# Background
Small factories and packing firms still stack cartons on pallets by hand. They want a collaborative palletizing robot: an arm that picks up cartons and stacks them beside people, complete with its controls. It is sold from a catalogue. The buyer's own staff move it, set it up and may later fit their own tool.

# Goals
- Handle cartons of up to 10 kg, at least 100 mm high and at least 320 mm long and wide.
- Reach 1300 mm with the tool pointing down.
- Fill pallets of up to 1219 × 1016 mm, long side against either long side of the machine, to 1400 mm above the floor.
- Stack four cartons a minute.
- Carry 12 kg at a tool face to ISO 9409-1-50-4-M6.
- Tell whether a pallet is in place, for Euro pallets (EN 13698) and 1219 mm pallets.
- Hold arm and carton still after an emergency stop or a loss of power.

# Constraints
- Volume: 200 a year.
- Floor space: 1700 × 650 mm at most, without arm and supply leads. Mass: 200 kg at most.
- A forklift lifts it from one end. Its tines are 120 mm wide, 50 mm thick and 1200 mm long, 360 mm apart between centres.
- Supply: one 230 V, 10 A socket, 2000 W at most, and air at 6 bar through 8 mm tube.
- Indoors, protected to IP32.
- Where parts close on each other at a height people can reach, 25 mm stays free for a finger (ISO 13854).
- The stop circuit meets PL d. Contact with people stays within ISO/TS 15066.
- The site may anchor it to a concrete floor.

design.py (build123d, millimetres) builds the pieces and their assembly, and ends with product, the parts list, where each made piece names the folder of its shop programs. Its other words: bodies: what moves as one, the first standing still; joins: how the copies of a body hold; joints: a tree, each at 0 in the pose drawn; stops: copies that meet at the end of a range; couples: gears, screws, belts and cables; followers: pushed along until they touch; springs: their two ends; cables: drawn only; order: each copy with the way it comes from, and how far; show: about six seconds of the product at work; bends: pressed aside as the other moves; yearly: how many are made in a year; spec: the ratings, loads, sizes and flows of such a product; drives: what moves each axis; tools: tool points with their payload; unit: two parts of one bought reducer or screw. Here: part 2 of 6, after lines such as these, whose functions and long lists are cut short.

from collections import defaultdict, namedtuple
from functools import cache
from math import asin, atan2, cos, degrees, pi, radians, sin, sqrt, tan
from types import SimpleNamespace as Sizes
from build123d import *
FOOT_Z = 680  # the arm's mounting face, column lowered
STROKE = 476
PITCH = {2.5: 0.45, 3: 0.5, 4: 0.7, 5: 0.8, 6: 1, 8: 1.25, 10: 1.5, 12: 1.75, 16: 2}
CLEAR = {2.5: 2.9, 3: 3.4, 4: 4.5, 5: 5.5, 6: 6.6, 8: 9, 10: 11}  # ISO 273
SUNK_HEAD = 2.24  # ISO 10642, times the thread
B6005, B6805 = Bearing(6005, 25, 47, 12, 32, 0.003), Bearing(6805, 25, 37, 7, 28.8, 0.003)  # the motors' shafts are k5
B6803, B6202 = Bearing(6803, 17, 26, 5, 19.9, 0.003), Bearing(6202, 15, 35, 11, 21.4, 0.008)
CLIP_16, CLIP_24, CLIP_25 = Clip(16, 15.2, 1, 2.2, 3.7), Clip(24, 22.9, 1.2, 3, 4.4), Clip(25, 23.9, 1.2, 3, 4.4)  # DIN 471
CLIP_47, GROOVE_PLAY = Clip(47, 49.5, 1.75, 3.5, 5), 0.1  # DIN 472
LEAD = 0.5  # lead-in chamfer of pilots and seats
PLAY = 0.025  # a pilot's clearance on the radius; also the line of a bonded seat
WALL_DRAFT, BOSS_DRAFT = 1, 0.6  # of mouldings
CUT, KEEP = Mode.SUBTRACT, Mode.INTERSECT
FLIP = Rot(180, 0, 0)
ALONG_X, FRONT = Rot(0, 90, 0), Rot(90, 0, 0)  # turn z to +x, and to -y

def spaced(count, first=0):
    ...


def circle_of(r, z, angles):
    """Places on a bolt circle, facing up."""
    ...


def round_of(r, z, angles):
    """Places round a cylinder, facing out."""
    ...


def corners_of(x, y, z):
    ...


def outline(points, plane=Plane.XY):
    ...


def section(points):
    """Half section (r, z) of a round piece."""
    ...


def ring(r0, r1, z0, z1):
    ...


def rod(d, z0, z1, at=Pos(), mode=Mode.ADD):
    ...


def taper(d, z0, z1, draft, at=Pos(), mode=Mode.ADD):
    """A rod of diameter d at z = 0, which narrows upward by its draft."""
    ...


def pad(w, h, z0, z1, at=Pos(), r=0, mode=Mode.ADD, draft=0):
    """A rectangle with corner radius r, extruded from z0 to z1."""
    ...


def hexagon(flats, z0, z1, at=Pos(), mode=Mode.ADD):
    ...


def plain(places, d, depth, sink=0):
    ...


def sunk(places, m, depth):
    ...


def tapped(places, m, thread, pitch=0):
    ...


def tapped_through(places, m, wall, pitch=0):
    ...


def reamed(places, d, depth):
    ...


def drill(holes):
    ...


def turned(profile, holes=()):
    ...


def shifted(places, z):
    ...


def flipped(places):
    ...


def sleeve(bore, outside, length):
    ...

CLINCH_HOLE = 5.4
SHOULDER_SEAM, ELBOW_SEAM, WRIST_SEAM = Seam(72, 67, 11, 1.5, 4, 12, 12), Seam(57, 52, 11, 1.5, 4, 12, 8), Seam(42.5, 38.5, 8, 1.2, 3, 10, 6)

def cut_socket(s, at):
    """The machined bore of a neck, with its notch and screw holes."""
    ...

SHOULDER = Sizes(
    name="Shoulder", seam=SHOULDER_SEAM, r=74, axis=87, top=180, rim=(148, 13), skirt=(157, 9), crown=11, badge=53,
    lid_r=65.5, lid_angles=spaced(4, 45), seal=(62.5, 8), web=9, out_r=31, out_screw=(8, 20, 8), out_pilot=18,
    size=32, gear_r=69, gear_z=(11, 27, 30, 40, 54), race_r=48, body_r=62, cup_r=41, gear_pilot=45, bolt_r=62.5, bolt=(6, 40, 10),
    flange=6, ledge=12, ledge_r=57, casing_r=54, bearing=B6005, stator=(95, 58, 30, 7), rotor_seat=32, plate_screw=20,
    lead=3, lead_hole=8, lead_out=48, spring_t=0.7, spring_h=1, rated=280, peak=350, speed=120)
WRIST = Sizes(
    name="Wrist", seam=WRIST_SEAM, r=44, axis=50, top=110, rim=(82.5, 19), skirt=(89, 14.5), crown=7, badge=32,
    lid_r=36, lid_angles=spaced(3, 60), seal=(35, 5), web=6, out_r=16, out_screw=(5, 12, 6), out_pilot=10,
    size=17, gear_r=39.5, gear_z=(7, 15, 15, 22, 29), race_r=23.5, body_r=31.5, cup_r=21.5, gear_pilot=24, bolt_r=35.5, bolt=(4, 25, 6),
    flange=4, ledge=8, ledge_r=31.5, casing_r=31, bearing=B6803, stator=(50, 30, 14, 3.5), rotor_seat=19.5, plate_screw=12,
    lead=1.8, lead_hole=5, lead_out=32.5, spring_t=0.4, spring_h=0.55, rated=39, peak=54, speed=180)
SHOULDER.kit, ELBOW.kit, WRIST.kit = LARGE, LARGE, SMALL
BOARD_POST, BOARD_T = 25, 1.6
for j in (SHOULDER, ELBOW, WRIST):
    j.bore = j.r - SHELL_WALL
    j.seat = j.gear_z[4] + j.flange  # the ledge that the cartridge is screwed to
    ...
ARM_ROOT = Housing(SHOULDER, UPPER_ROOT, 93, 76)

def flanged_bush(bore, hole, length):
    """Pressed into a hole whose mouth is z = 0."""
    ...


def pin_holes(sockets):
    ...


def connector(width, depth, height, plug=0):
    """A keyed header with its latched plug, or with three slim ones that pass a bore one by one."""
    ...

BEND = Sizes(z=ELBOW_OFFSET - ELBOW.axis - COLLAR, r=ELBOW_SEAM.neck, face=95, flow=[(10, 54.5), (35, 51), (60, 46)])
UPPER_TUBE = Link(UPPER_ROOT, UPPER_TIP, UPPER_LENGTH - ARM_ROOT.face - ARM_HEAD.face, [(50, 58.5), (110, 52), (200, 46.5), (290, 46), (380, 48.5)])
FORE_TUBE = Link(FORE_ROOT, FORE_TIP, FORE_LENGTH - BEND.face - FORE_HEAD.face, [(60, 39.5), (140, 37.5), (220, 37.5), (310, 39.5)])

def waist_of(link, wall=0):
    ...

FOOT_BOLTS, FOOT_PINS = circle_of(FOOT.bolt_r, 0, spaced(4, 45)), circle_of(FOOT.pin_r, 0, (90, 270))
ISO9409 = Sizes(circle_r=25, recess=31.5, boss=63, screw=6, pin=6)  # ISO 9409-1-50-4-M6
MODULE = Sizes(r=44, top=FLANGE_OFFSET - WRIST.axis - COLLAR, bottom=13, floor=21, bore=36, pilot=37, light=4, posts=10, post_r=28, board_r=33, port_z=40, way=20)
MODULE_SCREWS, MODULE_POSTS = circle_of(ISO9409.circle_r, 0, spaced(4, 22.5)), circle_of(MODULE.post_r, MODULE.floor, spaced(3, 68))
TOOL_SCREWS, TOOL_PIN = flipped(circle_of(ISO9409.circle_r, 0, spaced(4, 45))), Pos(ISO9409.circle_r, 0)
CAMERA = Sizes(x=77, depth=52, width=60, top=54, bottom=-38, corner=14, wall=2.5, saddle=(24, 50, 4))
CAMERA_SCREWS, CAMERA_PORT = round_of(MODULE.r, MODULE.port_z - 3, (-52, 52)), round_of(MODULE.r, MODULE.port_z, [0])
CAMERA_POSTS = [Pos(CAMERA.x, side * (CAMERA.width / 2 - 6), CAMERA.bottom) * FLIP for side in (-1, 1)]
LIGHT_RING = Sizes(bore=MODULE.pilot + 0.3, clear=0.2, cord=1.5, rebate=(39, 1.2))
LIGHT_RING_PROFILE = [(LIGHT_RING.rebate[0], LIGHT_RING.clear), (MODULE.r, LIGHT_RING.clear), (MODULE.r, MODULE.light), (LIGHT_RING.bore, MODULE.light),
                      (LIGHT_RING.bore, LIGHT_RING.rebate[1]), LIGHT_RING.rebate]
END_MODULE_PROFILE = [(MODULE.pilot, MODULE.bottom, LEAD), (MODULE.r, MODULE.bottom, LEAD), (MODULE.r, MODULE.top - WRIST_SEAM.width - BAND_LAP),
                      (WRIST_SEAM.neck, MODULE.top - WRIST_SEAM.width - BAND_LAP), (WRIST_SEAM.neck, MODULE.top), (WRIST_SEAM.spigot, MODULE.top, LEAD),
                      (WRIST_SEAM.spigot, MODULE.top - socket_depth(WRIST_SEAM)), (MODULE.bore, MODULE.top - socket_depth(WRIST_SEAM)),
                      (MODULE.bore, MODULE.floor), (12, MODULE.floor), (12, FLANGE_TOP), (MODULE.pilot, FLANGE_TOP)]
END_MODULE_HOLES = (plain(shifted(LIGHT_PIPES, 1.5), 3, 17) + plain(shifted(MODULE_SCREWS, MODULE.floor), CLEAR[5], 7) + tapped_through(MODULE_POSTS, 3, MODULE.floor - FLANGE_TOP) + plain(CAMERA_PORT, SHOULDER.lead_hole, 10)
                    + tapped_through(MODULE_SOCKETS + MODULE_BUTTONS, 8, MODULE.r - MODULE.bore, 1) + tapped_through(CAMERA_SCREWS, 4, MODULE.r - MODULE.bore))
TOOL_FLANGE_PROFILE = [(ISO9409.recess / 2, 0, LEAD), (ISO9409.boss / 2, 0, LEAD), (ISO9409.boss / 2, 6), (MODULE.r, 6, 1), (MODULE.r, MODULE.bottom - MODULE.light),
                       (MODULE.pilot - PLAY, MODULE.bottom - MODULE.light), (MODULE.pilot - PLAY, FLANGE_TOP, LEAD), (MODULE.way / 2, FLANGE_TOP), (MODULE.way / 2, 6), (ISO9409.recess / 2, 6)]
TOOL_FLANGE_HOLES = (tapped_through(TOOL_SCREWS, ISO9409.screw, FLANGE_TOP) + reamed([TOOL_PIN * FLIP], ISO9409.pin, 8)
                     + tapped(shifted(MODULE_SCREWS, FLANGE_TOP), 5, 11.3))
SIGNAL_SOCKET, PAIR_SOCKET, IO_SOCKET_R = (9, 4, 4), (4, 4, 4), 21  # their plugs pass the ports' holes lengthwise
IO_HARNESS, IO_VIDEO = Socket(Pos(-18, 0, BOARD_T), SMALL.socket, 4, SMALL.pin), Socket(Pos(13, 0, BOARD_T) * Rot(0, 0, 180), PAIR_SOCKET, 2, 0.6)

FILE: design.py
def make_end_module():
    with BuildPart() as module:
        revolve(section(END_MODULE_PROFILE))
        cut_socket(WRIST_SEAM, Pos(0, 0, MODULE.top))
        drill(END_MODULE_HOLES)
    return module.part


def make_tool_flange():
    return turned(TOOL_FLANGE_PROFILE, TOOL_FLANGE_HOLES)


def make_flange_plug():
    return flanged_bush(0, MODULE.way, 6)


def make_light_ring():
    return turned(LIGHT_RING_PROFILE)


def make_light_ring_seal():
    with BuildPart() as seal:
        Torus(MODULE.pilot + LIGHT_RING.cord / 2, LIGHT_RING.cord / 2)
    return seal.part


def make_light_pipe():
    with BuildPart() as pipe:
        rod(3 - 2 * PLAY, -19, -1.2)
    return pipe.part


def make_io_board():
    with BuildPart() as board:
        rod(2 * MODULE.board_r, 0, BOARD_T)
        for at in shifted(MODULE_POSTS, -MODULE.floor):
            rod(3.2, 0, BOARD_T, at, CUT)
        pin_holes([IO_HARNESS])
    return board.part


def make_signal_socket():
    return connector(*SIGNAL_SOCKET)


def make_pair_socket():
    return connector(*PAIR_SOCKET)


def make_tool_socket():
    return turned([(0, -10), (4, -10), (4, 0), (5.5, 0), (5.5, 2), (5, 2), (5, 8, 0.3), (4, 8), (4, 2), (0, 2)])


TOOL_PLUG_END = 28


def make_tool_plug():
    return turned([(0, 2.5), (4, 2.5), (4, 8), (5, 8, 0.3), (5, 13, 0.3), (4.5, 13), (4.5, 21), (2.8, TOOL_PLUG_END), (0, TOOL_PLUG_END)])


def make_teach_button():
    return turned([(0, -10), (4, -10), (4, 0), (6, 0), (6, 1.5, 0.5), (4, 1.5), (4, 3, 0.5), (0, 3)])


def make_camera_shell():
    c, (low, high, thick) = CAMERA, CAMERA.saddle
    with BuildPart() as camera:
        pad(c.depth, c.width, c.bottom, c.top, Pos(c.x, 0), c.corner)
        fillet(camera.edges().group_by(Axis.Z)[-1], 10)
        revolve(Rot(0, 0, -60) * ring(MODULE.r, MODULE.r + thick, low, high), revolution_arc=120)
        pad(12, 30, low, high, Pos(MODULE.r + 6.5, 0))
        pad(c.depth - 2 * c.wall, c.width - 2 * c.wall, c.bottom, c.top - 6, Pos(c.x, 0), c.corner - c.wall, CUT)
        for at in CAMERA_POSTS:
            rod(8, -14, 0, at)
            rod(2.3, -12, 0, at, CUT)
        drill(plain(shifted(CAMERA_SCREWS, thick), CLEAR[4], thick + 1) + plain(shifted(CAMERA_PORT, 14), 12, 16))
    return camera.part


def make_camera_module():
    """Sensor and lens behind the ring light's plate."""
    with BuildPart() as module:
        pad(CAMERA.depth, CAMERA.width, CAMERA.bottom - 3, CAMERA.bottom, Pos(CAMERA.x, 0), CAMERA.corner)
        rod(24, 0, 22, Pos(CAMERA.x, 0, CAMERA.bottom))
        pad(32, 32, 22, 45, Pos(CAMERA.x, 0, CAMERA.bottom), 2)
        rod(16, -3, -1, Pos(CAMERA.x, 0, CAMERA.bottom), CUT)
        drill(plain(shifted(CAMERA_POSTS, 3), 3.2, 3))
    return module.part


def make_tapping_screw():
    with BuildPart() as screw:
        revolve(section([(0, -13), (0.3, -13), (1.45, -10.7), (1.45, 0), (2.75, 0), (2.75, 1.4), (1.8, 2.4), (0, 2.4)]))
        hexagon(2, 1.1, 2.4, mode=CUT)
    return screw.part


# ---------------------------------------------------------------- gripper, in the same coordinates
GRIPPER = Sizes(side=280, corner=25, top=-22, bottom=-68, wall=3, rim=(15, 2), rib=118, carrier=-43, plate=6, arm=(162, 36), slot=(48, 132), post_r=152, wing=(96, 46), ejector=70, cups=(40, 80), lip=-100)
CARRIER_UNDER = GRIPPER.carrier - GRIPPER.plate
CUPS = [at for offset in GRIPPER.cups for at in corners_of(offset, offset, CARRIER_UNDER)]
FRAME_POSTS = circle_of(GRIPPER.post_r, 0, spaced(4, 45))
WINGS = [Rot(0, 0, a) * Pos(GRIPPER.ejector, 0, CARRIER_UNDER) for a in (90, 270, 180)]  # two ejectors and the vacuum switch
WING_SCREWS = [Pos(side * 17, 0) for side in (-1, 1)]
SPACER_PROFILE = [(12, GRIPPER.carrier), (ISO9409.boss / 2, GRIPPER.carrier, LEAD), (ISO9409.boss / 2, 0, LEAD), (ISO9409.recess / 2 - PLAY, 0), (ISO9409.recess / 2 - PLAY, 4, LEAD), (12, 4)]
SPACER_HOLES = plain(flipped(TOOL_SCREWS), CLEAR[ISO9409.screw], 1 - GRIPPER.carrier) + reamed([TOOL_PIN], ISO9409.pin, 8)


def make_gripper_spacer():
    return turned(SPACER_PROFILE, SPACER_HOLES)


def make_cup_carrier():
    g = GRIPPER
    with BuildPart() as carrier:
        with BuildSketch():
            for angle in (45, -45):
                SlotOverall(2 * g.arm[0], g.arm[1], rotation=angle)
            RectangleRounded(g.wing[1], 2 * g.wing[0], 5)
            with Locations((-g.wing[0] / 2, 0)):
                RectangleRounded(*g.wing, 5)
            Circle(38)
            with PolarLocations(sum(g.slot) / 2, 4, 45):
                SlotOverall(g.slot[1] - g.slot[0], 10.4, mode=CUT)
        extrude(amount=g.plate)
        wings = shifted(WINGS, g.plate - CARRIER_UNDER)
        drill(plain(shifted(flipped(TOOL_SCREWS), g.plate), CLEAR[6], g.plate) + plain(wings, 12, g.plate) + carrier_holes())
    return carrier.part


def carrier_holes():
    wings = shifted(WINGS, GRIPPER.plate - CARRIER_UNDER)
    return plain(shifted(FRAME_POSTS, GRIPPER.plate), 3.2, GRIPPER.plate + 1) + plain([w * s for w in wings for s in WING_SCREWS], CLEAR[4], GRIPPER.plate + 1)


def frame_skin():
    g = GRIPPER
    with BuildPart() as skin:
        pad(g.side, g.side, g.bottom, g.top, r=g.corner, draft=WALL_DRAFT)
        fillet(skin.edges().group_by(Axis.Z)[-1], g.wall)
    return skin.part


def frame_room():
    """The frame's hollow, round its ribs and the gusseted bosses for the carrier"""
    g, ceiling = GRIPPER, GRIPPER.top - GRIPPER.wall
    with BuildPart() as room:
        pad(g.side - 2 * g.wall, g.side - 2 * g.wall, g.bottom, ceiling, r=g.corner - g.wall, draft=WALL_DRAFT)
        fillet(room.edges().group_by(Axis.Z)[-1], g.wall / 2)
        for angle in spaced(4):
            pad(2, g.side, 0, 8, Rot(0, 0, angle) * Pos(g.rib, 0, ceiling) * FLIP, mode=CUT, draft=WALL_DRAFT)
        for at in shifted(FRAME_POSTS, g.carrier):
            taper(6.4, 0, g.top - g.carrier, -BOSS_DRAFT, at, CUT)
            for angle in (0, 90):
                pad(16, 1.8, 0, ceiling - g.carrier, at * Pos(0, 0, ceiling - g.carrier) * Rot(0, 0, angle) * FLIP, mode=CUT, draft=BOSS_DRAFT)
            taper(2.3, -1, ceiling - g.carrier - 1, BOSS_DRAFT, at)
    return room.part


def frame_windows():
    """For the spacer, the camera and three leads."""
    g, ceiling = GRIPPER, GRIPPER.top - GRIPPER.wall
    with BuildPart() as windows:
        rod(ISO9409.boss + 1, ceiling, g.top + 1)
        pad(CAMERA.depth + 8, CAMERA.width + 8, ceiling, g.top + 1, Pos(CAMERA.x, 0), CAMERA.corner + 4)
        for at in shifted(WINGS, -CARRIER_UNDER):
            rod(30, ceiling, g.top + 1, at)
    return windows.part


def make_gripper_frame():
    skin, room, windows = frame_skin(), frame_room(), frame_windows()
    with BuildPart() as frame:
        add(skin)
        add(room, mode=CUT)
        add(windows, mode=CUT)
    return frame.part


def make_gripper_rim():
    """The frame's flat sole, bonded on because no core would draw from behind it"""
    g, (width, t) = GRIPPER, GRIPPER.rim
    with BuildPart() as rim:
        pad(g.side, g.side, g.bottom - t, g.bottom, r=g.corner)
        pad(g.side - 2 * width, g.side - 2 * width, g.bottom - t, g.bottom, r=g.corner - width, mode=CUT)
    return rim.part


def make_cup_stem():
    with BuildPart() as stem:
        hexagon(17, -25, 0)
        rod(10, 0, 14)
        rod(5, -25, -8, mode=CUT)
    return stem.part


def nut(m, flats, height):
    with BuildPart() as part:
        hexagon(flats, 0, height)
        rod(m, 0, height, mode=CUT)
    return part.part


def make_cup_bellows():
    return turned([(2.5, -25), (11, -25), (18, -29), (12, -32), (19, -35.5), (13, -39), (11, -39), (16, -35.5), (9.5, -32), (14, -29), (2.5, -28)])


def make_cup_lip():
    rim = GRIPPER.lip - CARRIER_UNDER
    return turned([(11, -39), (17, -39), (18, -42), (15, -44), (25, rim + 1), (25, rim), (23, rim), (11, -45)])


EJECTOR, VACUUM_SWITCH = (50, 38, 22), (44, 30, 26)
WING_THREADS = tapped(WING_SCREWS, 4, 9)


def wing_unit(length, width, height):
    with BuildPart() as unit:
        pad(length, width, -height, 0, r=3)
        rod(10, 0, 12)
        rod(14, 0, 16, Pos(length / 2, 0, -height / 2) * ALONG_X)
        drill(WING_THREADS)
    return unit.part


# ---------------------------------------------------------------- conduit; each run lies in its link's coordinates, z along the link
CONDUIT = Sizes(crest=14, root=11.5, bore=9, pitch=7, cuff=35, strap=20, webbing=2.5)
Run = namedtuple("Run", "link start straps path")
UPPER_RUN = Run(UPPER_TUBE, ARM_ROOT.face, (208, 497), [(-249, -25, -109), (-171, -25, -2), (-117, -22, 100), (-80, -17, 212), (-62, -8, 338), (-64, 8, 427), (-80, 33, 498), (-92, 50, 525)])
FORE_RUN = Run(FORE_TUBE, BEND.face, (194, 427), [(42, 70, 730), (2, 70, 652), (-54, 58, 590), (-64, 32, 510), (-58, 12, 427), (-62, 14, 340), (-48, 32, 255), (-34, 46, 194), (-28, 54, 165)])


@cache
def conduit_line(path):
    return Edge.make_spline([Vector(p) for p in path])


def conduit(run):
    """Corrugated hose, with a tapered cuff at its free end."""
    c, line = CONDUIT, conduit_line(tuple(run.path))
    hoop = lambda s, r: Wire.make_circle(r, Plane(line @ (s / line.length), x_dir=(line % (s / line.length)).cross(Vector(0, 1, 0)), z_dir=line % (s / line.length)))
    ribs = [(c.cuff + k * c.pitch / 2, c.root if k % 2 else c.crest) for k in range(1, int(2 * (line.length - c.cuff) / c.pitch))]
    end = ribs[-1][0]
    outside = [hoop(*station) for station in [(0, c.bore - 1), (c.cuff / 2, c.crest + 2), (c.cuff, c.crest + 2), *ribs]]
    inside = [hoop(end * k / 40, c.bore if k else c.bore - 2.5) for k in range(41)]
    faces = [*Shell.make_loft(outside, True).faces(), *Shell.make_loft(inside, True).faces(), Face(outside[0], [inside[0]]), Face(outside[-1], [inside[-1]])]
    with BuildPart() as hose:
        add(Solid(Shell(faces)).fix())
    return hose.part


def strap(run, k):
    """A hook-and-loop band round the link, with its buckle, a saddle, and an eye round the conduit."""
    c, z, line, waist = CONDUIT, run.straps[k], conduit_line(tuple(run.path)), waist_of(run.link)
    nearest = lambda curve, key: min((n / 500 for n in range(501)), key=lambda t: abs(key(curve @ t)))
    t = nearest(line, lambda p: p.Z - z)
    z0, z1 = z - c.strap / 2, z + c.strap / 2
    r0, r1 = ((waist @ nearest(waist, lambda p: p.Y + run.start - level)).X for level in (z0, z1))
    eye, out = Plane(line @ t, z_dir=line % t).location, Vector((line @ t).X, (line @ t).Y)
    with BuildPart() as band:
        revolve(section([(0, z0), (r0 + c.webbing, z0), (r1 + c.webbing, z1), (0, z1)]))
        pad(c.strap - 4, 20, 0, out.length, Plane((0, 0, z), x_dir=(0, 0, 1), z_dir=out).location)
        pad(c.strap + 4, 14, max(r0, r1) + 0.5, max(r0, r1) + 6, round_of(0, z, [225 if run is UPPER_RUN else 280])[0], 2)
        rod(2 * (c.crest + c.webbing), -c.strap / 2, c.strap / 2, eye)
        rod(2 * c.crest, -c.strap, c.strap, eye, CUT)
        revolve(section([(0, z0), (r0, z0), (r1, z1), (0, z1)]), mode=CUT)
    return band.part


# ---------------------------------------------------------------- lifting column, in the product's coordinates
DECK_Z = 130
PLATE_T, STAGE_T, PROFILE_WALL = 16, 12, 7
Stage = namedtuple("Stage", "side corner bottom top ports")
OUTER = Stage(166, 18, DECK_Z + PLATE_T, 614, (85, 38))
MIDDLE = Stage(146, 10, OUTER.bottom + 8, 631, None)
INNER = Stage(126, 8, 182, FOOT_Z - PLATE_T, (52, 36))
PORT = Sizes(rib=16, screw=8, thread=22)
WITHIN = {OUTER: MIDDLE, MIDDLE: INNER}
# Each stage runs on sixteen greased pads beside its corners: eight on its own foot, and eight in the mouth of the profile round it.
# A pad lies on its wall with its whole back, on two pegs. It is faced to the gap measured on its column, and nothing is set in service.
# Fully raised, the rows are 170 and 159 apart: 262 N m press a pad with 825 N, 0.75 MPa, at 75 mm/s.
GLIDE = Sizes(length=50, width=24, t=(OUTER.side - MIDDLE.side) / 2 - PROFILE_WALL - PLAY, lead=(2, 0.6), from_end=1, peg=6, peg_length=2.5, peg_tight=0.1, pegs_apart=20)
GUIDE = Sizes(flange=5, tab=40, length=13, play=0.8, seat=0.4, screw_z=8, screw_below=1)
MIDDLE_SEAT = Sizes(side=135, corner=6.5)  # milled, for the middle plate
BED = Sizes(half=(108, 98), tongue=(215, 45), bolts=(95, 82), buffers=(48, 48), way=28)
ARM_PLATE = Sizes(left=-117, right=96, half=96, recess=(-9, 26, 2), step=(-62, 2))
SCREW = Sizes(lead=5, d=20, hollow=40, hexagon=21, stop=35, journal=B6202.bore, lower_bolts=25, upper_bolts=39)
BELT = Sizes(pitch=5, teeth=(60, 20), centres=174.3, z=113, width=15, thick=2.5)  # HTD 555-5M-15
ROLLER = Sizes(d=40, hub=32, offset=10, along=43, screw=6, height=20)  # turned about its screw, it takes up 1.4 of belt
MOTOR = Sizes(side=60, length=150, pilot=50, shaft=14, bolt_r=35)  # 60 mm servo flange
MOTOR_AT = Pos(BELT.centres, 0, OUTER.bottom)
MOTOR_BOLTS = circle_of(MOTOR.bolt_r, 0, spaced(4, 45))
LOWER_NUT_Z, NUT_SPACER, NUT_FLANGE = MIDDLE.bottom + STAGE_T, 35, 10
UPPER_NUT_Z = INNER.bottom + NUT_SPACER + NUT_FLANGE
LOWER_NUT_TOP, UPPER_NUT_TOP, SPINDLE_BEARING_Z = LOWER_NUT_Z + 37, UPPER_NUT_Z + 28, LOWER_NUT_Z + 22
LOWER_NUT_BOLTS, UPPER_NUT_BOLTS = flipped(circle_of(SCREW.lower_bolts, LOWER_NUT_Z, spaced(4))), circle_of(SCREW.upper_bolts, INNER.bottom, spaced(4))
COVER_SCREWS = circle_of(24, OUTER.bottom, spaced(3, 60))
# A spring-applied brake on the spindle itself holds the lift without belt or motor. Its plate hangs on posts inside the belt's loop, clear of it at the roller's full throw.
SPINDLE_BRAKE = Sizes(d=84, height=35, bore=30, disc=(60, 6, 13), hub=24, plate=6, post=20, post_d=12)
BRAKE_POSTS = flipped([Pos(x, y, DECK_Z) for x, y in ((62, -14), (62, 14), (110, 0))])
SPINDLE_BRAKE_AT = Pos(0, 0, DECK_Z - SPINDLE_BRAKE.post - SPINDLE_BRAKE.plate) * FLIP
SPINDLE_BRAKE_BOLTS = circle_of(36, 0, spaced(3, 60))
PULLEY_FLANGE, SHAFT_KEY = 1.5, Sizes(side=5, length=16, depth=3)  # DIN 6885 A
PULLEY_FACE, BRAKE_HUB_FACE, MOTOR_SHOULDER = BELT.z - PULLEY_FLANGE, 88, 133
KEYS_Z, END_WASHER, END_GAP = (122, 100), (5.3, 20, 2), 0.5  # the shafts end this far inside their hubs
EDGE_Z = FOOT_Z - PLATE_T / 2
BRACKET_SCREWS, CHAIN_TOP_SCREWS = ([Pos(ARM_PLATE.left, y, EDGE_Z) * Rot(0, -90, 0) for y in ys] for ys in ((-15, 75), (-68, -54)))
# The home switch lies flush in the plate's edge, and looks down through a soft rubber hood at a flag inside the shroud.
# It is taught to trip at 42, which is 10 above the buffers, as the lift's lower limit and a check on the motor's absolute encoder.
HOME_SWITCH = Sizes(x=22, w=20, h=18, t=10, drop=3, slot=3, washer=0.5, room=1.5)
HOME_SWITCH_AT = Pos(HOME_SWITCH.x, HOME_SWITCH.t - ARM_PLATE.half, EDGE_Z) * FRONT
SWITCH_LENS = Pos(0, -HOME_SWITCH.drop - HOME_SWITCH.h / 2, HOME_SWITCH.t / 2) * FRONT
SWITCH_HOOD = Sizes(length=22, wall=1)
SWITCH_WAY = Pos(-105, -36, FOOT_Z)  # for its lead
HOME_SWITCH_SCREWS = [Pos(side * 5, 0) for side in (-1, 1)]
SHROUD_SCREWS = [Rot(0, 0, a) * Pos(x, -BED.half[1], DECK_Z + PLATE_T / 2) * FRONT for a in (0, 180) for x in (-65, 65)]


def ports_of(stage, z):
    return corners_of(*stage.ports, z)


def on_sides(stage, z, offsets=(0,), inset=0):
    """Places on the four walls of a profile, facing out."""
    return [Rot(0, 0, a) * Pos(stage.side / 2 - inset, y, z) * ALONG_X for a in spaced(4) for y in offsets]


def glide_row(outer, inner, z, inset=0):
    """The pads lie at the edges of the inner profile's flats; their x runs along the column."""
    aside = inner.side / 2 - inner.corner - GLIDE.width / 2
    return on_sides(outer, z, (-aside, aside), inset)


def foot_glides(stage):
    return glide_row(stage, stage, stage.bottom + GLIDE.from_end + GLIDE.length / 2)


def mouth_glides(stage, inset=0):
    return glide_row(stage, WITHIN[stage], stage.top - GLIDE.from_end - GLIDE.length / 2, inset)


def glide_pegs(places):
    return [at * Pos(side * GLIDE.pegs_apart / 2, 0) for at in places for side in (-1, 1)]


def guide_screws(stage, inset=0):
    return on_sides(stage, stage.top - GUIDE.screw_z, inset=inset)


def middle_plate_screws(inset=0):
    return on_sides(MIDDLE, MIDDLE.bottom + STAGE_T / 2, inset=inset)


def profile_section(stage):
    with BuildSketch() as shape:
        RectangleRounded(stage.side, stage.side, stage.corner)
        RectangleRounded(stage.side - 2 * PROFILE_WALL, stage.side - 2 * PROFILE_WALL, stage.corner - PROFILE_WALL, mode=CUT)
        if stage.ports:
            with Locations(*ports_of(stage, 0)):
                Circle(PORT.rib / 2 - 0.2)
                Circle((PORT.screw - PITCH[PORT.screw]) / 2, mode=CUT)
    return shape.sketch


def profile_holes(stage):
    holes = []
    if stage.ports:
        holes += tapped(flipped(ports_of(stage, stage.bottom)), PORT.screw, PORT.thread)
    if stage is INNER:
        holes += tapped(ports_of(stage, stage.top), PORT.screw, PORT.thread)
    else:
        holes += [hole._replace(sink=SUNK_HEAD * 4 + 2 * GUIDE.screw_below) for hole in tapped_through(guide_screws(stage), 4, PROFILE_WALL)]
        holes += plain(glide_pegs(mouth_glides(stage)), GLIDE.peg, PROFILE_WALL + 1, GLIDE.peg + 2 * LEAD)
    if stage is not OUTER:
        holes += plain(glide_pegs(foot_glides(stage)), GLIDE.peg, GLIDE.peg_length + 0.2)
    if stage is MIDDLE:
        holes += sunk(middle_plate_screws(), 4, PROFILE_WALL + 1)
    return holes


def column_profile(stage):
    shape = profile_section(stage)
    with BuildPart() as profile:
        extrude(Pos(0, 0, stage.bottom) * shape, stage.top - stage.bottom)
        if stage is MIDDLE:
            pad(MIDDLE_SEAT.side, MIDDLE_SEAT.side, stage.bottom, LOWER_NUT_Z, r=MIDDLE_SEAT.corner, mode=CUT)
        drill(profile_holes(stage))
    return profile.part


def glide(stock=0):
    """Its back is z = 0, with two hollow pegs; its face has a lead-in at each end."""
    end, t, (run, drop), r = GLIDE.length / 2, GLIDE.t, GLIDE.lead, (GLIDE.peg + GLIDE.peg_tight) / 2
    half = [(end, 0), (end, t - drop), (end - run * (1 + stock / drop), t + stock)]
    peg = turned([(r / 2, 0), (r, 0), (r, -GLIDE.peg_length, 0.3), (r / 2, -GLIDE.peg_length)])
    with BuildPart() as part:
        extrude(outline([*half, *((-x, z) for x, z in reversed(half))], Plane.XZ), GLIDE.width / 2, both=True)
        add([at * peg for at in glide_pegs([Pos()])])
    return part.part


def make_glide():
    return glide()


def guide_collar(stage):
    """It closes the gap at a profile's mouth, clear of the next one. The tips of flush screws peg its four tabs, between the pads."""
    inner, fit = WITHIN[stage], stage.side - 2 * (PROFILE_WALL + GUIDE.seat)
    with BuildPart() as collar:
        pad(stage.side, stage.side, stage.top, stage.top + GUIDE.flange, r=stage.corner)
        chamfer(collar.edges().group_by(Axis.Z)[-1], 1.5)
        for angle in (0, 90):
            pad(fit, GUIDE.tab, stage.top - GUIDE.length, stage.top, Rot(0, 0, angle))
        pad(inner.side + 2 * GUIDE.play, inner.side + 2 * GUIDE.play, stage.bottom, FOOT_Z, r=inner.corner, mode=CUT)
        drill(plain(guide_screws(stage, PROFILE_WALL), 4.2, 5))
    return collar.part


def pulley_r(teeth):
    return round(teeth * BELT.pitch / (2 * pi) - BELT.thick / 2, 2)


BELT_LEAN = (pulley_r(BELT.teeth[0]) - pulley_r(BELT.teeth[1])) / BELT.centres
ROLLER_AT = Rot(0, 0, -degrees(asin(BELT_LEAN))) * Pos(ROLLER.along, pulley_r(BELT.teeth[0]) + BELT.thick + ROLLER.d / 2, DECK_Z) * FLIP
ROLLER_SCREW = ROLLER_AT * Pos(ROLLER.offset, 0)
BEARING_FLOOR = OUTER.bottom - B6202.width
BED_HOLES = (plain(corners_of(*BED.bolts, OUTER.bottom), CLEAR[10], PLATE_T + 1) + sunk(flipped(ports_of(OUTER, DECK_Z)), PORT.screw, PLATE_T + 1)
             + tapped_through([MOTOR_AT * at for at in MOTOR_BOLTS], 5, PLATE_T) + tapped(SHROUD_SCREWS, 4, 10) + tapped([ROLLER_SCREW], ROLLER.screw, 12)
             + tapped(COVER_SCREWS, 4, 8) + tapped(BRAKE_POSTS, 6, 11) + reamed(corners_of(*BED.buffers, OUTER.bottom), 6, 11))


def make_column_bed():
    with BuildPart() as bed:
        with BuildSketch(Plane.XY.offset(DECK_Z)) as shape:
            Rectangle(2 * BED.half[0], 2 * BED.half[1])
            Rectangle(BED.tongue[0], 2 * BED.tongue[1], align=(Align.MIN, Align.CENTER))
            fillet(shape.vertices(), 10)
        extrude(amount=PLATE_T)
        revolve(section([(0, DECK_Z), (BED.way / 2, DECK_Z), (BED.way / 2, BEARING_FLOOR), (B6202.outside / 2 - B6202.tight, BEARING_FLOOR), (B6202.outside / 2 - B6202.tight, OUTER.bottom - LEAD),
                         (B6202.outside / 2 + LEAD, OUTER.bottom), (0, OUTER.bottom)]), mode=CUT)
        rod(MOTOR.pilot + 0.4, -PLATE_T, 0, MOTOR_AT, CUT)
        drill(BED_HOLES)
    return bed.part


def make_bearing_cover():
    with BuildPart() as cover:
        revolve(ring(B6202.outside / 2 - 2, 30, 0, SHEET))
        pierce(shifted(COVER_SCREWS, SHEET - OUTER.bottom), CLEAR[4])
    return cover.part


MIDDLE_PLATE_HOLES = sunk(shifted(LOWER_NUT_BOLTS, STAGE_T), 5, STAGE_T + 1) + tapped(middle_plate_screws((MIDDLE.side - MIDDLE_SEAT.side) / 2 + 0.2), 4, 12)
INNER_PLATE_HOLES = tapped_through(UPPER_NUT_BOLTS, 6, STAGE_T) + sunk(flipped(ports_of(INNER, INNER.bottom - STAGE_T)), PORT.screw, STAGE_T + 1)
LOWER_NUT_D, UPPER_NUT_D = 36, 63


def stage_plate(side, corner, z, bore, holes):
    with BuildPart() as plate:
        pad(side, side, z, z + STAGE_T, r=corner)
        rod(bore + 0.2, z, z + STAGE_T, mode=CUT)
        drill(holes)
    return plate.part


def make_middle_plate():
    return stage_plate(MIDDLE_SEAT.side - 0.4, MIDDLE_SEAT.corner, MIDDLE.bottom, LOWER_NUT_D, MIDDLE_PLATE_HOLES)


def make_inner_plate():
    """It hangs under the upper nut, round the lower one, so that the inner profile is guided over the greatest length."""
    return stage_plate(INNER.side + 2, INNER.corner, INNER.bottom - STAGE_T, 64, INNER_PLATE_HOLES)


ARM_PLATE_HOLES = (tapped_through(shifted(FOOT_BOLTS, FOOT_Z), 10, PLATE_T) + reamed(shifted(FOOT_PINS, FOOT_Z), 6, 10) + sunk(ports_of(INNER, FOOT_Z), PORT.screw, PLATE_T + 1)
                   + tapped(BRACKET_SCREWS + CHAIN_TOP_SCREWS, 4, 11) + tapped([HOME_SWITCH_AT * at for at in HOME_SWITCH_SCREWS], 3, 8)
                   + plain([SWITCH_WAY], WRIST.lead_hole, PLATE_T + 1))


def make_arm_plate():
    p = ARM_PLATE
    (x, width, depth), (end, step) = p.recess, p.step
    with BuildPart() as plate:
        pad(p.right - p.left, 2 * p.half, INNER.top, FOOT_Z, Pos((p.right + p.left) / 2, 0), 4)
        pad(width, 2 * depth, INNER.top, FOOT_Z, Pos(x, -p.half), 1, CUT)
        pad(2 * (end - p.left), 2 * step, INNER.top, FOOT_Z, Pos(p.left, -p.half), 1, CUT)
        pad(HOME_SWITCH.w + 2 * HOME_SWITCH.room, 2 * HOME_SWITCH.t, INNER.top, FOOT_Z, Pos(HOME_SWITCH.x, -p.half), 1, CUT)
        drill(ARM_PLATE_HOLES)
    return plate.part


def key_place(shaft, z):
    return Pos(shaft / 2 - SHAFT_KEY.depth, 0, z) * ALONG_X


def key_shape(at=Pos(), mode=Mode.ADD):
    with BuildSketch() as shape:
        SlotOverall(SHAFT_KEY.length, SHAFT_KEY.side)
    extrude(at * shape.sketch, SHAFT_KEY.side, mode=mode)


def make_parallel_key():
    with BuildPart() as key:
        key_shape()
    return key.part


def keyed_bore(shaft, z0, z1):
    rod(shaft + 0.04, z0, z1, mode=CUT)
    pad(SHAFT_KEY.side + 0.6, SHAFT_KEY.side + 0.03, z0, z1, Pos(shaft / 2 - SHAFT_KEY.depth + SHAFT_KEY.side / 2, 0), mode=CUT)


SPINDLE_END_THREAD, MOTOR_END_THREAD = (tapped([Pos(0, 0, z + END_GAP) * FLIP], 5, 12) for z in (BRAKE_HUB_FACE, PULLEY_FACE - OUTER.bottom))
STOP_NUT_Z, STOP_NUT_H = UPPER_NUT_TOP + STROKE / 2, 8


def make_lift_spindle():
    """The lower ball screw. Its hexagon head slides in the hollow spindle and turns it."""
    head = LOWER_NUT_TOP + STROKE / 2
    with BuildPart() as spindle:
        rod(SCREW.journal, BRAKE_HUB_FACE + END_GAP, OUTER.bottom)
        rod(SCREW.d, OUTER.bottom, head)
        hexagon(SCREW.hexagon, head, head + 25)
        for z in KEYS_Z:
            key_shape(key_place(SCREW.journal, z), CUT)
        drill(SPINDLE_END_THREAD)
    return spindle.part


def make_hollow_spindle():
    """The upper ball screw, on a ball bearing round the lower nut's neck. Its nut goes on from the top, before the stop nut."""
    seat, width, at = B6005.outside / 2, B6005.width, Pos(0, 0, SPINDLE_BEARING_Z)
    with BuildPart() as spindle:
        revolve(at * section([(0, width + 4), (seat - 2, width + 4), (seat - 2, width), (seat, width), (seat, -4), (seat + 4, -4), (seat + 4, width + 10, 2), (0, width + 10)]))
        rod(SCREW.hollow, LOWER_NUT_TOP + 2, STOP_NUT_Z)
        rod(SCREW.stop, STOP_NUT_Z, STOP_NUT_Z + STOP_NUT_H)
        hexagon(SCREW.hexagon + 0.1, LOWER_NUT_TOP, STOP_NUT_Z + STOP_NUT_H, mode=CUT)
        rod(CLIP_47.groove, -CLIP_47.t, 0, at, CUT)
    return spindle.part


def make_spindle_stop_nut():
    with BuildPart() as stop:
        revolve(section([(SCREW.stop / 2, 0), (26, 0, LEAD), (26, STOP_NUT_H, 2), (SCREW.stop / 2, STOP_NUT_H)]))
        with PolarLocations(26, 4):
            Box(4, 5, 2 * STOP_NUT_H, mode=CUT)
    return stop.part


LOWER_NUT_THREADS = tapped(LOWER_NUT_BOLTS, 5, NUT_FLANGE)


def make_lower_nut():
    r, bore, z, neck, shoulder = LOWER_NUT_D / 2, SCREW.d / 2 + 0.05, LOWER_NUT_Z, B6005.bore / 2, SPINDLE_BEARING_Z
    clip, groove = shoulder + B6005.width, CLIP_25.groove / 2
    return turned([(bore, z - 8), (r, z - 8, LEAD), (r, z), (31, z), (31, z + NUT_FLANGE), (r, z + NUT_FLANGE), (r, shoulder - 2), (neck + 2, shoulder), (neck, shoulder),
                   (neck, clip), (groove, clip), (groove, clip + CLIP_25.t), (neck, clip + CLIP_25.t), (neck, LOWER_NUT_TOP), (bore, LOWER_NUT_TOP)], LOWER_NUT_THREADS)


def make_upper_nut():
    r, bore, z = UPPER_NUT_D / 2, SCREW.hollow / 2 + 0.05, UPPER_NUT_Z
    return turned([(bore, z - NUT_FLANGE), (46.5, z - NUT_FLANGE), (46.5, z), (r, z), (r, UPPER_NUT_TOP, LEAD), (bore, UPPER_NUT_TOP)],
                  plain(shifted(UPPER_NUT_BOLTS, NUT_SPACER + NUT_FLANGE), CLEAR[6], NUT_FLANGE))


BRAKE_PLATE_HOLES = tapped_through(shifted(SPINDLE_BRAKE_BOLTS, SPINDLE_BRAKE.plate), 4, SPINDLE_BRAKE.plate)


def make_spindle_brake_plate():
    b, posts = SPINDLE_BRAKE, [Pos(at.position.X, at.position.Y, SPINDLE_BRAKE.plate) for at in BRAKE_POSTS]
    r, tip = b.d / 2, posts[-1].position.X + b.post_d
    with BuildPart() as plate:
        extrude(outline([(-r - 3, -r, 22), (r, -r), (tip, -b.post_d, 4), (tip, b.post_d, 4), (r, r), (-r - 3, r, 22)]), b.plate, dir=(0, 0, 1))
        rod(b.bore, 0, b.plate, mode=CUT)
        pierce(posts, CLEAR[6], b.plate)
        drill(BRAKE_PLATE_HOLES)
    return plate.part


def make_spindle_brake():
    b, (disc, z0, z1) = SPINDLE_BRAKE, SPINDLE_BRAKE.disc
    return turned([(b.bore / 2, 0), (b.d / 2, 0), (b.d / 2, b.height, 1), (b.bore / 2, b.height), (b.bore / 2, z1), (disc / 2 + 1, z1), (disc / 2 + 1, z0), (b.bore / 2, z0)],
                  plain(shifted(SPINDLE_BRAKE_BOLTS, b.height), CLEAR[4], b.height))


def make_spindle_brake_rotor():
    (disc, z0, z1), top = SPINDLE_BRAKE.disc, SPINDLE_BRAKE_AT.position.Z
    with BuildPart() as rotor:
        rod(disc, z0 + 0.1, z1 - 0.1)
        rod(SPINDLE_BRAKE.hub, top - PULLEY_FACE, top - BRAKE_HUB_FACE)
        keyed_bore(SCREW.journal, top - PULLEY_FACE, top - BRAKE_HUB_FACE)
    return rotor.part


def make_column_buffer():
    return sleeve(6.5, 20, MIDDLE.bottom - OUTER.bottom)


def make_lift_motor():
    with BuildPart() as motor:
        pad(MOTOR.side, MOTOR.side, 0, MOTOR.length, r=4)
        for at in MOTOR_BOLTS:
            pad(12, 12, 8, MOTOR.length, at, mode=CUT)
            rod(CLEAR[5], 0, 8, at, CUT)
        rod(MOTOR.pilot, -3, 0)
        for z in (95, 135):
            pad(18, 22, 0, 14, Pos(MOTOR.side / 2, 0, z) * ALONG_X, 3)
        rod(MOTOR.shaft + 0.1, -3, 80, mode=CUT)
        rod(30.1, 19.95, 70.05, mode=CUT)
    return motor.part


def make_lift_motor_rotor():
    with BuildPart() as shaft:
        rod(MOTOR.shaft, PULLEY_FACE + END_GAP - OUTER.bottom, 79)
        rod(MOTOR.shaft + 3, MOTOR_SHOULDER - OUTER.bottom, -3.5)
        rod(30, 20, 70)
        key_shape(key_place(MOTOR.shaft, KEYS_Z[0] - OUTER.bottom), CUT)
        drill(MOTOR_END_THREAD)
    return shaft.part


def pulley(teeth, shaft, hub):
    r = pulley_r(teeth)
    with BuildPart() as wheel:
        revolve(section([(0, -PULLEY_FLANGE), (r + 3, -PULLEY_FLANGE), (r + 3, -0.5), (r, -0.5), (r, BELT.width + 0.3), (r + 3, BELT.width + 0.3), (r + 3, BELT.width + 1.2), (0, BELT.width + 1.2)]))
        rod(shaft + 6, 0, hub)
        keyed_bore(shaft, -PULLEY_FLANGE, hub)
    return wheel.part


def roller_track(gap):
    r = ROLLER.hub / 2 + gap
    return [(r, 1), (r, 8.5), (r - 1, 9.5), (r, 10.5), (r, 18)]

def make_tension_hub():
    return turned([(0, 0), (ROLLER.hub / 2, 0), *roller_track(0)[1:-1], (ROLLER.hub / 2, ROLLER.height), (0, ROLLER.height)],
                  plain([Pos(ROLLER.offset, 0, ROLLER.height)], CLEAR[ROLLER.screw], ROLLER.height))


def make_tension_roller():
    return turned([(ROLLER.d / 2, 18, LEAD), (ROLLER.d / 2, 1, LEAD), *roller_track(0.03)])


def make_lift_belt():
    large, small = map(pulley_r, BELT.teeth)
    with BuildPart() as belt:
        for grow, mode in ((BELT.thick, Mode.ADD), (0, CUT)):
            a, b = (Vector(x + (r + grow) * BELT_LEAN, (r + grow) * sqrt(1 - BELT_LEAN**2)) for x, r in ((0, large), (BELT.centres, small)))
            with BuildSketch():
                with BuildLine():
                    Line(a, b)
                    ThreePointArc(b, (BELT.centres + small + grow, 0), (b.X, -b.Y))
                    Line((b.X, -b.Y), (a.X, -a.Y))
                    ThreePointArc((a.X, -a.Y), (-large - grow, 0), a)
                make_face()
            extrude(amount=BELT.width, dir=(0, 0, 1), mode=mode)
    return belt.part


# ---------------------------------------------------------------- sheet metal
# A folded sheet: the corners of its outer face, always turning left; its thickness, inside radius, and z from and to.
Fold = namedtuple("Fold", "path t radius z0 z1")
SHEET = 2


def folded(fold):
    """The bent sheet, before its openings."""
    points = [Vector(p) for p in fold.path]
    inward = [Vector(0, 0, 1).cross(b - a).normalized() * fold.t for a, b in zip(points, points[1:])]
    inner = [p + a + b for p, a, b in zip(points, [Vector(), *inward], [*inward, Vector()])]
    with BuildSketch() as shape:
        with BuildLine():
            FilletPolyline(*points, radius=fold.radius + fold.t)
            FilletPolyline(*inner, radius=fold.radius)
            Line(points[0], inner[0])
            Line(points[-1], inner[-1])
        make_face()
    extrude(Pos(0, 0, fold.z0) * shape.sketch, fold.z1 - fold.z0, dir=(0, 0, 1))


def pierce(places, d, t=SHEET):
    for at in places:
        rod(d, -t - 0.5, 0.5, at, CUT)


def window(at, w, h, r=1, t=SHEET):
    pad(w, h, -t - 0.5, 0.5, at, r, CUT)


# ---------------------------------------------------------------- deck
DECK = Sizes(half=700, side=290, t=6, skirt=30, rib_y=100, rib_t=8, fork=(108, 250, 108), foot=(675, 269), block=30, anchor=(180, 122, 45, 4), sensor=(525, 75))
DECK_AT = Plane((0, 0, 0), x_dir=(0, 1, 0), z_dir=(1, 0, 0)).location  # the deck and its end plates are drawn with x across and y up
DECK_FOLD = Fold([(DECK.side, DECK.skirt), (DECK.side, DECK_Z), (-DECK.side, DECK_Z), (-DECK.side, DECK.skirt)], DECK.t, 8, -DECK.half, DECK.half)
DECK_UNDER = DECK_Z - DECK.t
ANCHOR_FOLD = Fold([(0, DECK.anchor[1]), (0, 0), (DECK.anchor[2], 0)], DECK.anchor[3], 5, -DECK.anchor[0] / 2, DECK.anchor[0] / 2)
ANCHOR_BOLTS, ANCHOR_SLOT = [(side * 65, 60) for side in (-1, 1)], 30  # the slots follow the levelling feet
# Thick washers bridge the slots, at 100 MPa, and the clamped faces are masked from the powder: a bracket slips at 6400 N
ANCHOR_WASHER = (8.4, 21, 4)  # DIN 7349
# The cell stands free in every pose, but runs only when anchored: four M10 anchors to suit the site's floor take 600 N each in a hard stop.
FLOOR_ANCHORS = [Pos(DECK.anchor[2] - 14, ANCHOR_FOLD.t, z) * Rot(-90, 0, 0) for z, _ in ANCHOR_BOLTS]
# The sensors face the corner blocks of a Euro pallet (EN 13698), and the solid ends of a 1219 pallet's stringer.
SENSORS = [Rot(0, 0, a) * Pos(side * DECK.sensor[0], -DECK.side, DECK.sensor[1]) * FRONT for a in (0, 180) for side in (-1, 1)]
Cabinet = namedtuple("Cabinet", "x0 x1 half top bolts duct")
CONTROL, POWER = Cabinet(-694, -207, 125, 630, ((-625, -285), 70), -245), Cabinet(118, 654, 97, 634, ((260, 610), 60), 330)
DUCT_D, WAY_D, GAP_DUCT = 50, 25, Pos(-184, 60, DECK_Z)  # cable ways through the deck
BEARER = Sizes(x=400, side=DECK_UNDER - DECK.fork[2], wall=2, length=146)  # a tine lifts on it, and a sensor's lead crosses the lane inside it
RIB_WAYS = [Pos(side * BEARER.x, DECK_UNDER - BEARER.side / 2, DECK.rib_t) for side in (-1, 1)]
# A hatch in the deck and windows in the ribs lead to the lift's belt, roller and brake
BELT_HATCH, BELT_HATCH_AT, RIB_WINDOWS = Sizes(length=320, width=120, lap=15, t=3), Pos(80, 185, DECK_Z), ((-175, 120), (0, 150), (175, 120))
BELT_HATCH_SCREWS = corners_of(BELT_HATCH.length / 2 + 8, BELT_HATCH.width / 2 - 10, 0)


def cabinet_bolts(c, z):
    return [Pos(x, side * c.bolts[1], z) for x in c.bolts[0] for side in (-1, 1)]


def in_deck(places):
    return [DECK_AT.inverse() * at for at in places]


DECK_HOLES = (tapped_through(in_deck(cabinet_bolts(CONTROL, DECK_Z) + cabinet_bolts(POWER, DECK_Z)), 6, DECK.t) + tapped_through(in_deck(SENSORS), 12, DECK.t, 1)
              + tapped_through(in_deck([BELT_HATCH_AT * at for at in BELT_HATCH_SCREWS]), 4, DECK.t))


def make_deck():
    with BuildPart() as deck:
        folded(DECK_FOLD)
        window(*in_deck([Pos(72, 0, DECK_Z)]), 260, 112, 30, DECK.t)
        window(*in_deck([BELT_HATCH_AT]), BELT_HATCH.length, BELT_HATCH.width, 20, DECK.t)
        pierce(in_deck(corners_of(*BED.bolts, DECK_Z)), CLEAR[10], DECK.t)
        pierce(in_deck([Pos(c.duct, 0, DECK_Z) for c in (CONTROL, POWER)]), DUCT_D, DECK.t)
        pierce(in_deck([GAP_DUCT]), WAY_D, DECK.t)
        pierce(in_deck([Pos(ROLLER_AT.position)]), ROLLER.d + 10, DECK.t)
        drill(DECK_HOLES)
    return deck.part


DECK_END_HOLES = tapped_through([Pos(x, y, DECK.t) for x, y in ANCHOR_BOLTS], 8, DECK.t)


def make_deck_end():
    edge, (near, far, high) = DECK.side - DECK.t, DECK.fork
    half = [(near, DECK.skirt), (near, high, 4), (far, high, 4), (far, DECK.skirt), (edge, DECK.skirt), (edge, DECK_UNDER, DECK_FOLD.radius)]
    with BuildPart() as plate:
        extrude(outline([*half, *((-p[0], *p[1:]) for p in reversed(half))]), DECK.t, dir=(0, 0, 1))
        drill(DECK_END_HOLES)
    return plate.part


RIB_HOLES = plain(RIB_WAYS, SHOULDER.lead_hole, DECK.rib_t + 1)


def make_deck_rib():
    with BuildPart() as rib:
        pad(2 * (DECK.half - DECK.t), DECK_UNDER - DECK.skirt, 0, DECK.rib_t, Pos(0, (DECK_UNDER + DECK.skirt) / 2))
        for x, length in RIB_WINDOWS:
            window(Pos(x, (DECK_UNDER + DECK.skirt) / 2, DECK.rib_t), length, 56, 15, DECK.rib_t)
        drill(RIB_HOLES)
    return rib.part


def make_fork_bearer():
    with BuildPart() as bearer:
        pad(BEARER.side, BEARER.side, 0, BEARER.length, r=BEARER.wall)
        pad(BEARER.side - 2 * BEARER.wall, BEARER.side - 2 * BEARER.wall, 0, BEARER.length, mode=CUT)
    return bearer.part


def make_belt_hatch():
    h = BELT_HATCH
    with BuildPart() as cover:
        pad(h.length + 2 * h.lap, h.width + 2 * h.lap, 0, h.t, r=10)
        pierce(shifted(BELT_HATCH_SCREWS, h.t), CLEAR[4], h.t)
    return cover.part


def block_holes(m):
    return tapped_through([Pos(0, 0, DECK.block)], m, DECK.block)


def tapped_block(m):
    with BuildPart() as block:
        pad(DECK.block, DECK.block, 0, DECK.block)
        drill(block_holes(m))
    return block.part


def make_levelling_foot():
    return turned([(0, 0), (20, 0), (20, 5), (9, 12), (6, 12), (6, 70, 1), (0, 70)])


def make_anchor_bracket():
    with BuildPart() as bracket:
        folded(ANCHOR_FOLD)
        for z, y in ANCHOR_BOLTS:
            window(Pos(ANCHOR_FOLD.t, y, z) * ALONG_X, CLEAR[8], ANCHOR_SLOT, 4, ANCHOR_FOLD.t)
        pierce(FLOOR_ANCHORS, CLEAR[10], ANCHOR_FOLD.t)
    return bracket.part


SENSOR_LENGTH, SENSOR_FACE = 30, -1  # its lens lies under the skirt's face, safe from the pallet, and it ends short of the fork's lane
SENSOR_BACK = SENSOR_FACE - SENSOR_LENGTH


def make_pallet_sensor():
    with BuildPart() as sensor:
        rod(12, SENSOR_BACK, SENSOR_FACE)
        hexagon(17, -DECK.t - 4, -DECK.t)
    return sensor.part


# ---------------------------------------------------------------- cabinets
def front_fold(c):
    return Fold([(c.x0, -c.half), (c.x1, -c.half), (c.x1, c.half - SHEET)], SHEET, SHEET, DECK_Z, c.top - SHEET)


def back_fold(c):
    return Fold([(c.x1, c.half), (c.x0, c.half), (c.x0, SHEET - c.half)], SHEET, SHEET, DECK_Z, c.top - SHEET)


def on_front(c, x, z):
    return Pos(x, -c.half, z) * FRONT


def on_back(c, x, z):
    return Pos(x, c.half, z) * Rot(0, 0, 180) * FRONT


def on_left(x, y, z):
    return Pos(x, y, z) * Rot(0, 0, -90) * FRONT


DOOR = Sizes(x=-450, z=379, w=428, h=454, gap=2.2, tab=(12, 56), pivot=(10, 8), hinges=(240, 530))  # its gap keeps out the 2.5 probe of IP3X
DOOR_AT = on_front(CONTROL, DOOR.x, DOOR.z)
DOOR_SEALS = [DOOR_AT * Pos(-14, 0) * Rot(0, 0, a) * Pos(0, DOOR.h / 2 + DOOR.gap, -SHEET) * FLIP for a in (180, 0)]  # against dripping water
# The shut door rests only on the catch's magnetic plunger, behind its tab. A push of 3 trips it, and it throws the door open
CATCH = Sizes(d=18, depth=48, foot=(46, 3), plunger=12, collar=(22, 25), push=4, throw=12, lug=4)
CATCH_AT = DOOR_AT * Pos(CATCH.d / 2 - DOOR.tab[0] - DOOR.w / 2, 0, -SHEET)
CATCH_SCREWS = [Pos(0, side * 16, -CATCH.depth) for side in (-1, 1)]
DOOR_PIVOT = Pos(DOOR.x + DOOR.w / 2 + DOOR.gap - DOOR.pivot[0], DOOR.pivot[1] - CONTROL.half)
HINGES, HINGE_REACH = [DOOR_PIVOT * Pos(0, 0, z) for z in DOOR.hinges], CONTROL.x1 - SHEET - DOOR_PIVOT.position.X
HINGE_SCREWS = [Pos(HINGE_REACH, 6, side * 11) * ALONG_X for side in (-1, 1)]
# Two stiffeners behind the door and one over it, each with an earth thread and an eye for the check rope
STIFFENER = Sizes(length=370, depth=16, t=4, earth=Pos(167, 1), eye=Pos(45, 1))
STIFFENERS = [Pos(DOOR.x - 7, SHEET + STIFFENER.depth / 2 - CONTROL.half, z - STIFFENER.t / 2) for z in (*DOOR.hinges, 618)]
LAMP = Sizes(w=80, h=170, depth=42, lenses=(30, 0, -30), lens_h=22, corner=20, edge=5)
LAMPS, LAMP_SCREWS = [on_left(CONTROL.x0, side * 80, 527) for side in (-1, 1)], [Pos(0, side * 70) * FLIP for side in (-1, 1)]
FAN_AT, FAN_HOLE = on_back(CONTROL, -287, 480), 68
LEAD_SLOT_SIZE, LEAD_PLATE_SCREWS, STICK_WAY, STICK_LEAD = (116, 50, 16), corners_of(72, 15, 0), Pos(0, -7), 7
LEAD_SLOT, BLIND_PLUG = on_left(CONTROL.x0, 0, 167), on_left(CONTROL.x0, -92, 160)
ROOF_GLAND, SIDE_GLAND = Pos(-275, 90, CONTROL.top), Pos(CONTROL.x1, -47, 560) * ALONG_X
GLAND_HOLE = 16.2
AIR_PLATE = Sizes(w=230, h=110, t=5)
AIR_PLATE_AT, AIR_PLATE_SCREWS = on_front(POWER, 345, 344), [Pos(x, y) for x in (-96, 50) for y in (-44, 44)]
ENTRY_AT, SOCKET_AT, EARTH_AT, INLET_AT = (on_front(POWER, x, z) for x, z in ((598, 401), (596, 332), (570, 276), (592, 216)))
ENTRY_HOLE, SOCKET_HOLE, INLET_HOLE = 50, (40, 26), (56, 48)
SOCKET_SCREWS, SOCKET_FLANGE = corners_of(24, 23, 0), 5
HATCH, HATCH_AT = (340, 400), on_back(POWER, 400, 400)  # service hatch
HATCH_SCREWS = corners_of(HATCH[0] / 2 + 10, HATCH[1] / 2 - 30, 0)
CHAIN = Sizes(x=-147, width=46, depth=26, fixed=15, moving=-90, fixed_top=626, moving_top=686, bottom=231, pitch=31, cheek=2.5, bar=13)
SHROUD_X, SHROUD_Y, SHROUD_END, SHROUD_TOP = -120, BED.half[1] + SHEET, POWER.x0 - 0.5, POWER.top - 4
SHROUD_FOLD = Fold([(SHROUD_X, SHROUD_Y - SHEET), (SHROUD_X, -SHROUD_Y), (SHROUD_END, -SHROUD_Y)], SHEET, SHEET, DECK_Z, SHROUD_TOP)
SHROUD_BACK_AT = Pos(0, SHROUD_Y) * FRONT
CHAIN_LUG = SHROUD_X - CHAIN.x - CHAIN.width / 2
CHAIN_FOOT_SCREWS = [on_left(SHROUD_X, y, CHAIN.fixed_top - 12) for y in (37, 51)]
SWITCH_FLAG = Sizes(w=30, depth=13, below=2)
SWITCH_FLAG_AT = Pos(HOME_SWITCH.x, SHEET - SHROUD_Y + SWITCH_FLAG.depth / 2, SHROUD_TOP - SWITCH_FLAG.below - SHEET)
# With the lift down, a finger has its 25 mm (ISO 13854) all round the shroud's rim: plate and bracket stay 34 above it,
# the home switch 30, whose hood folds away, and the bracket's apron hangs 27 in front of it
BRACKET_T, APRON = ARM_PLATE.left - SHROUD_X, Sizes(left=-113, right=-88, back=-SHROUD_Y - 27, bottom=638)
BRACKET_FOLD = Fold([(-76, SHROUD_Y), (SHROUD_X, SHROUD_Y), (SHROUD_X, APRON.back - BRACKET_T), (APRON.right, APRON.back - BRACKET_T)],
                    BRACKET_T, 3, INNER.top, CHAIN.moving_top)


def door_shape(grow, z0, z1, at=Pos(), mode=Mode.ADD):
    pad(DOOR.w + 2 * grow, DOOR.h + 2 * grow, z0, z1, at, 1, mode)
    pad(2 * (DOOR.tab[0] + grow), DOOR.tab[1] + 2 * grow, z0, z1, at * Pos(-DOOR.w / 2, 0), 1, mode)


def make_control_front():
    with BuildPart() as wall:
        folded(front_fold(CONTROL))
        door_shape(DOOR.gap, -SHEET, 0, DOOR_AT, CUT)
        pierce([SIDE_GLAND], GLAND_HOLE)
        pierce([at * screw for at in HINGES for screw in shifted(HINGE_SCREWS, SHEET)], CLEAR[5] + 0.5)
    return wall.part


def make_control_back():
    with BuildPart() as wall:
        folded(back_fold(CONTROL))
        window(FAN_AT, FAN_HOLE, FAN_HOLE)
        window(LEAD_SLOT, *LEAD_SLOT_SIZE)
        pierce([LEAD_SLOT * at for at in LEAD_PLATE_SCREWS], CLEAR[4])
        pierce([BLIND_PLUG], 25)
        pierce(LAMPS, 12)
        pierce([lamp * at * FLIP for lamp in LAMPS for at in LAMP_SCREWS], CLEAR[4])
    return wall.part


def make_door():
    with BuildPart() as door:
        door_shape(0, 0, SHEET)
    return door.part


def make_door_seal():
    """Its foot sticks to the frame; its thin lip lies on the door's back, and folds when the door is pushed."""
    lip = [(-6.5, 0), (-0.5, 0), (-0.5, 5.4), (6.5, -0.3), (7, 0.3), (-0.5, 6.5), (-2, 6.5), (-2, 1.5), (-6.5, 1.5)]
    with BuildPart() as seal:
        extrude(outline(lip, Plane.YZ), 200, both=True)
    return seal.part


CATCH_LUG_HOLES = tapped_through(CATCH_SCREWS, 4, CATCH.lug)


def make_catch_lug():
    wall, end = CONTROL.x0 + SHEET - CATCH_AT.position.X, CATCH.d / 2 + 1
    with BuildPart() as lug:
        pad(end - wall, CATCH.foot[0], -CATCH.depth - CATCH.lug, -CATCH.depth, Pos((end + wall) / 2, 0), 2)
        drill(CATCH_LUG_HOLES)
    return lug.part


STIFFENER_HOLES = tapped_through(shifted([STIFFENER.earth], STIFFENER.t), 4, STIFFENER.t)


def make_stiffener():
    with BuildPart() as bar:
        pad(STIFFENER.length, STIFFENER.depth, 0, STIFFENER.t, r=3)
        rod(5, 0, STIFFENER.t, STIFFENER.eye, CUT)
        drill(STIFFENER_HOLES)
    return bar.part


def cabinet_roof(c):
    with BuildPart() as roof:
        pad(c.x1 - c.x0, 2 * c.half, 0, SHEET, Pos((c.x0 + c.x1) / 2, 0), SHEET)
        pierce([Pos(0, 0, SHEET - c.top) * ROOF_GLAND] if c is CONTROL else [], GLAND_HOLE)
    return roof.part


def cabinet_floor(c):
    x0, x1 = BED.tongue[0] + 5 if c is POWER else c.x0 + SHEET, c.x1 - SHEET
    with BuildPart() as floor:
        pad(x1 - x0, 2 * (c.half - SHEET), 0, SHEET, Pos((x0 + x1) / 2, 0), 3)
        pierce(cabinet_bolts(c, SHEET), CLEAR[6])
        pierce([Pos(c.duct, 0, SHEET)], DUCT_D)
    return floor.part


POWER_FRONT_NUTS = [*(AIR_PLATE_AT * at for at in AIR_PLATE_SCREWS), *(SOCKET_AT * at for at in SOCKET_SCREWS), EARTH_AT]


def make_power_front():
    with BuildPart() as wall:
        folded(front_fold(POWER))
        pierce(POWER_FRONT_NUTS, CLINCH_HOLE)
        pierce([ENTRY_AT], ENTRY_HOLE)
        window(SOCKET_AT, *SOCKET_HOLE)
        window(INLET_AT, *INLET_HOLE)
    return wall.part


def make_power_back():
    with BuildPart() as wall:
        folded(back_fold(POWER))
        window(HATCH_AT, *HATCH, 10)
        pierce([HATCH_AT * at for at in HATCH_SCREWS], CLINCH_HOLE)
        window(on_left(POWER.x0, 0, DECK_Z), 2 * BED.tongue[1] + 24, 2 * PLATE_T + 4)
    return wall.part
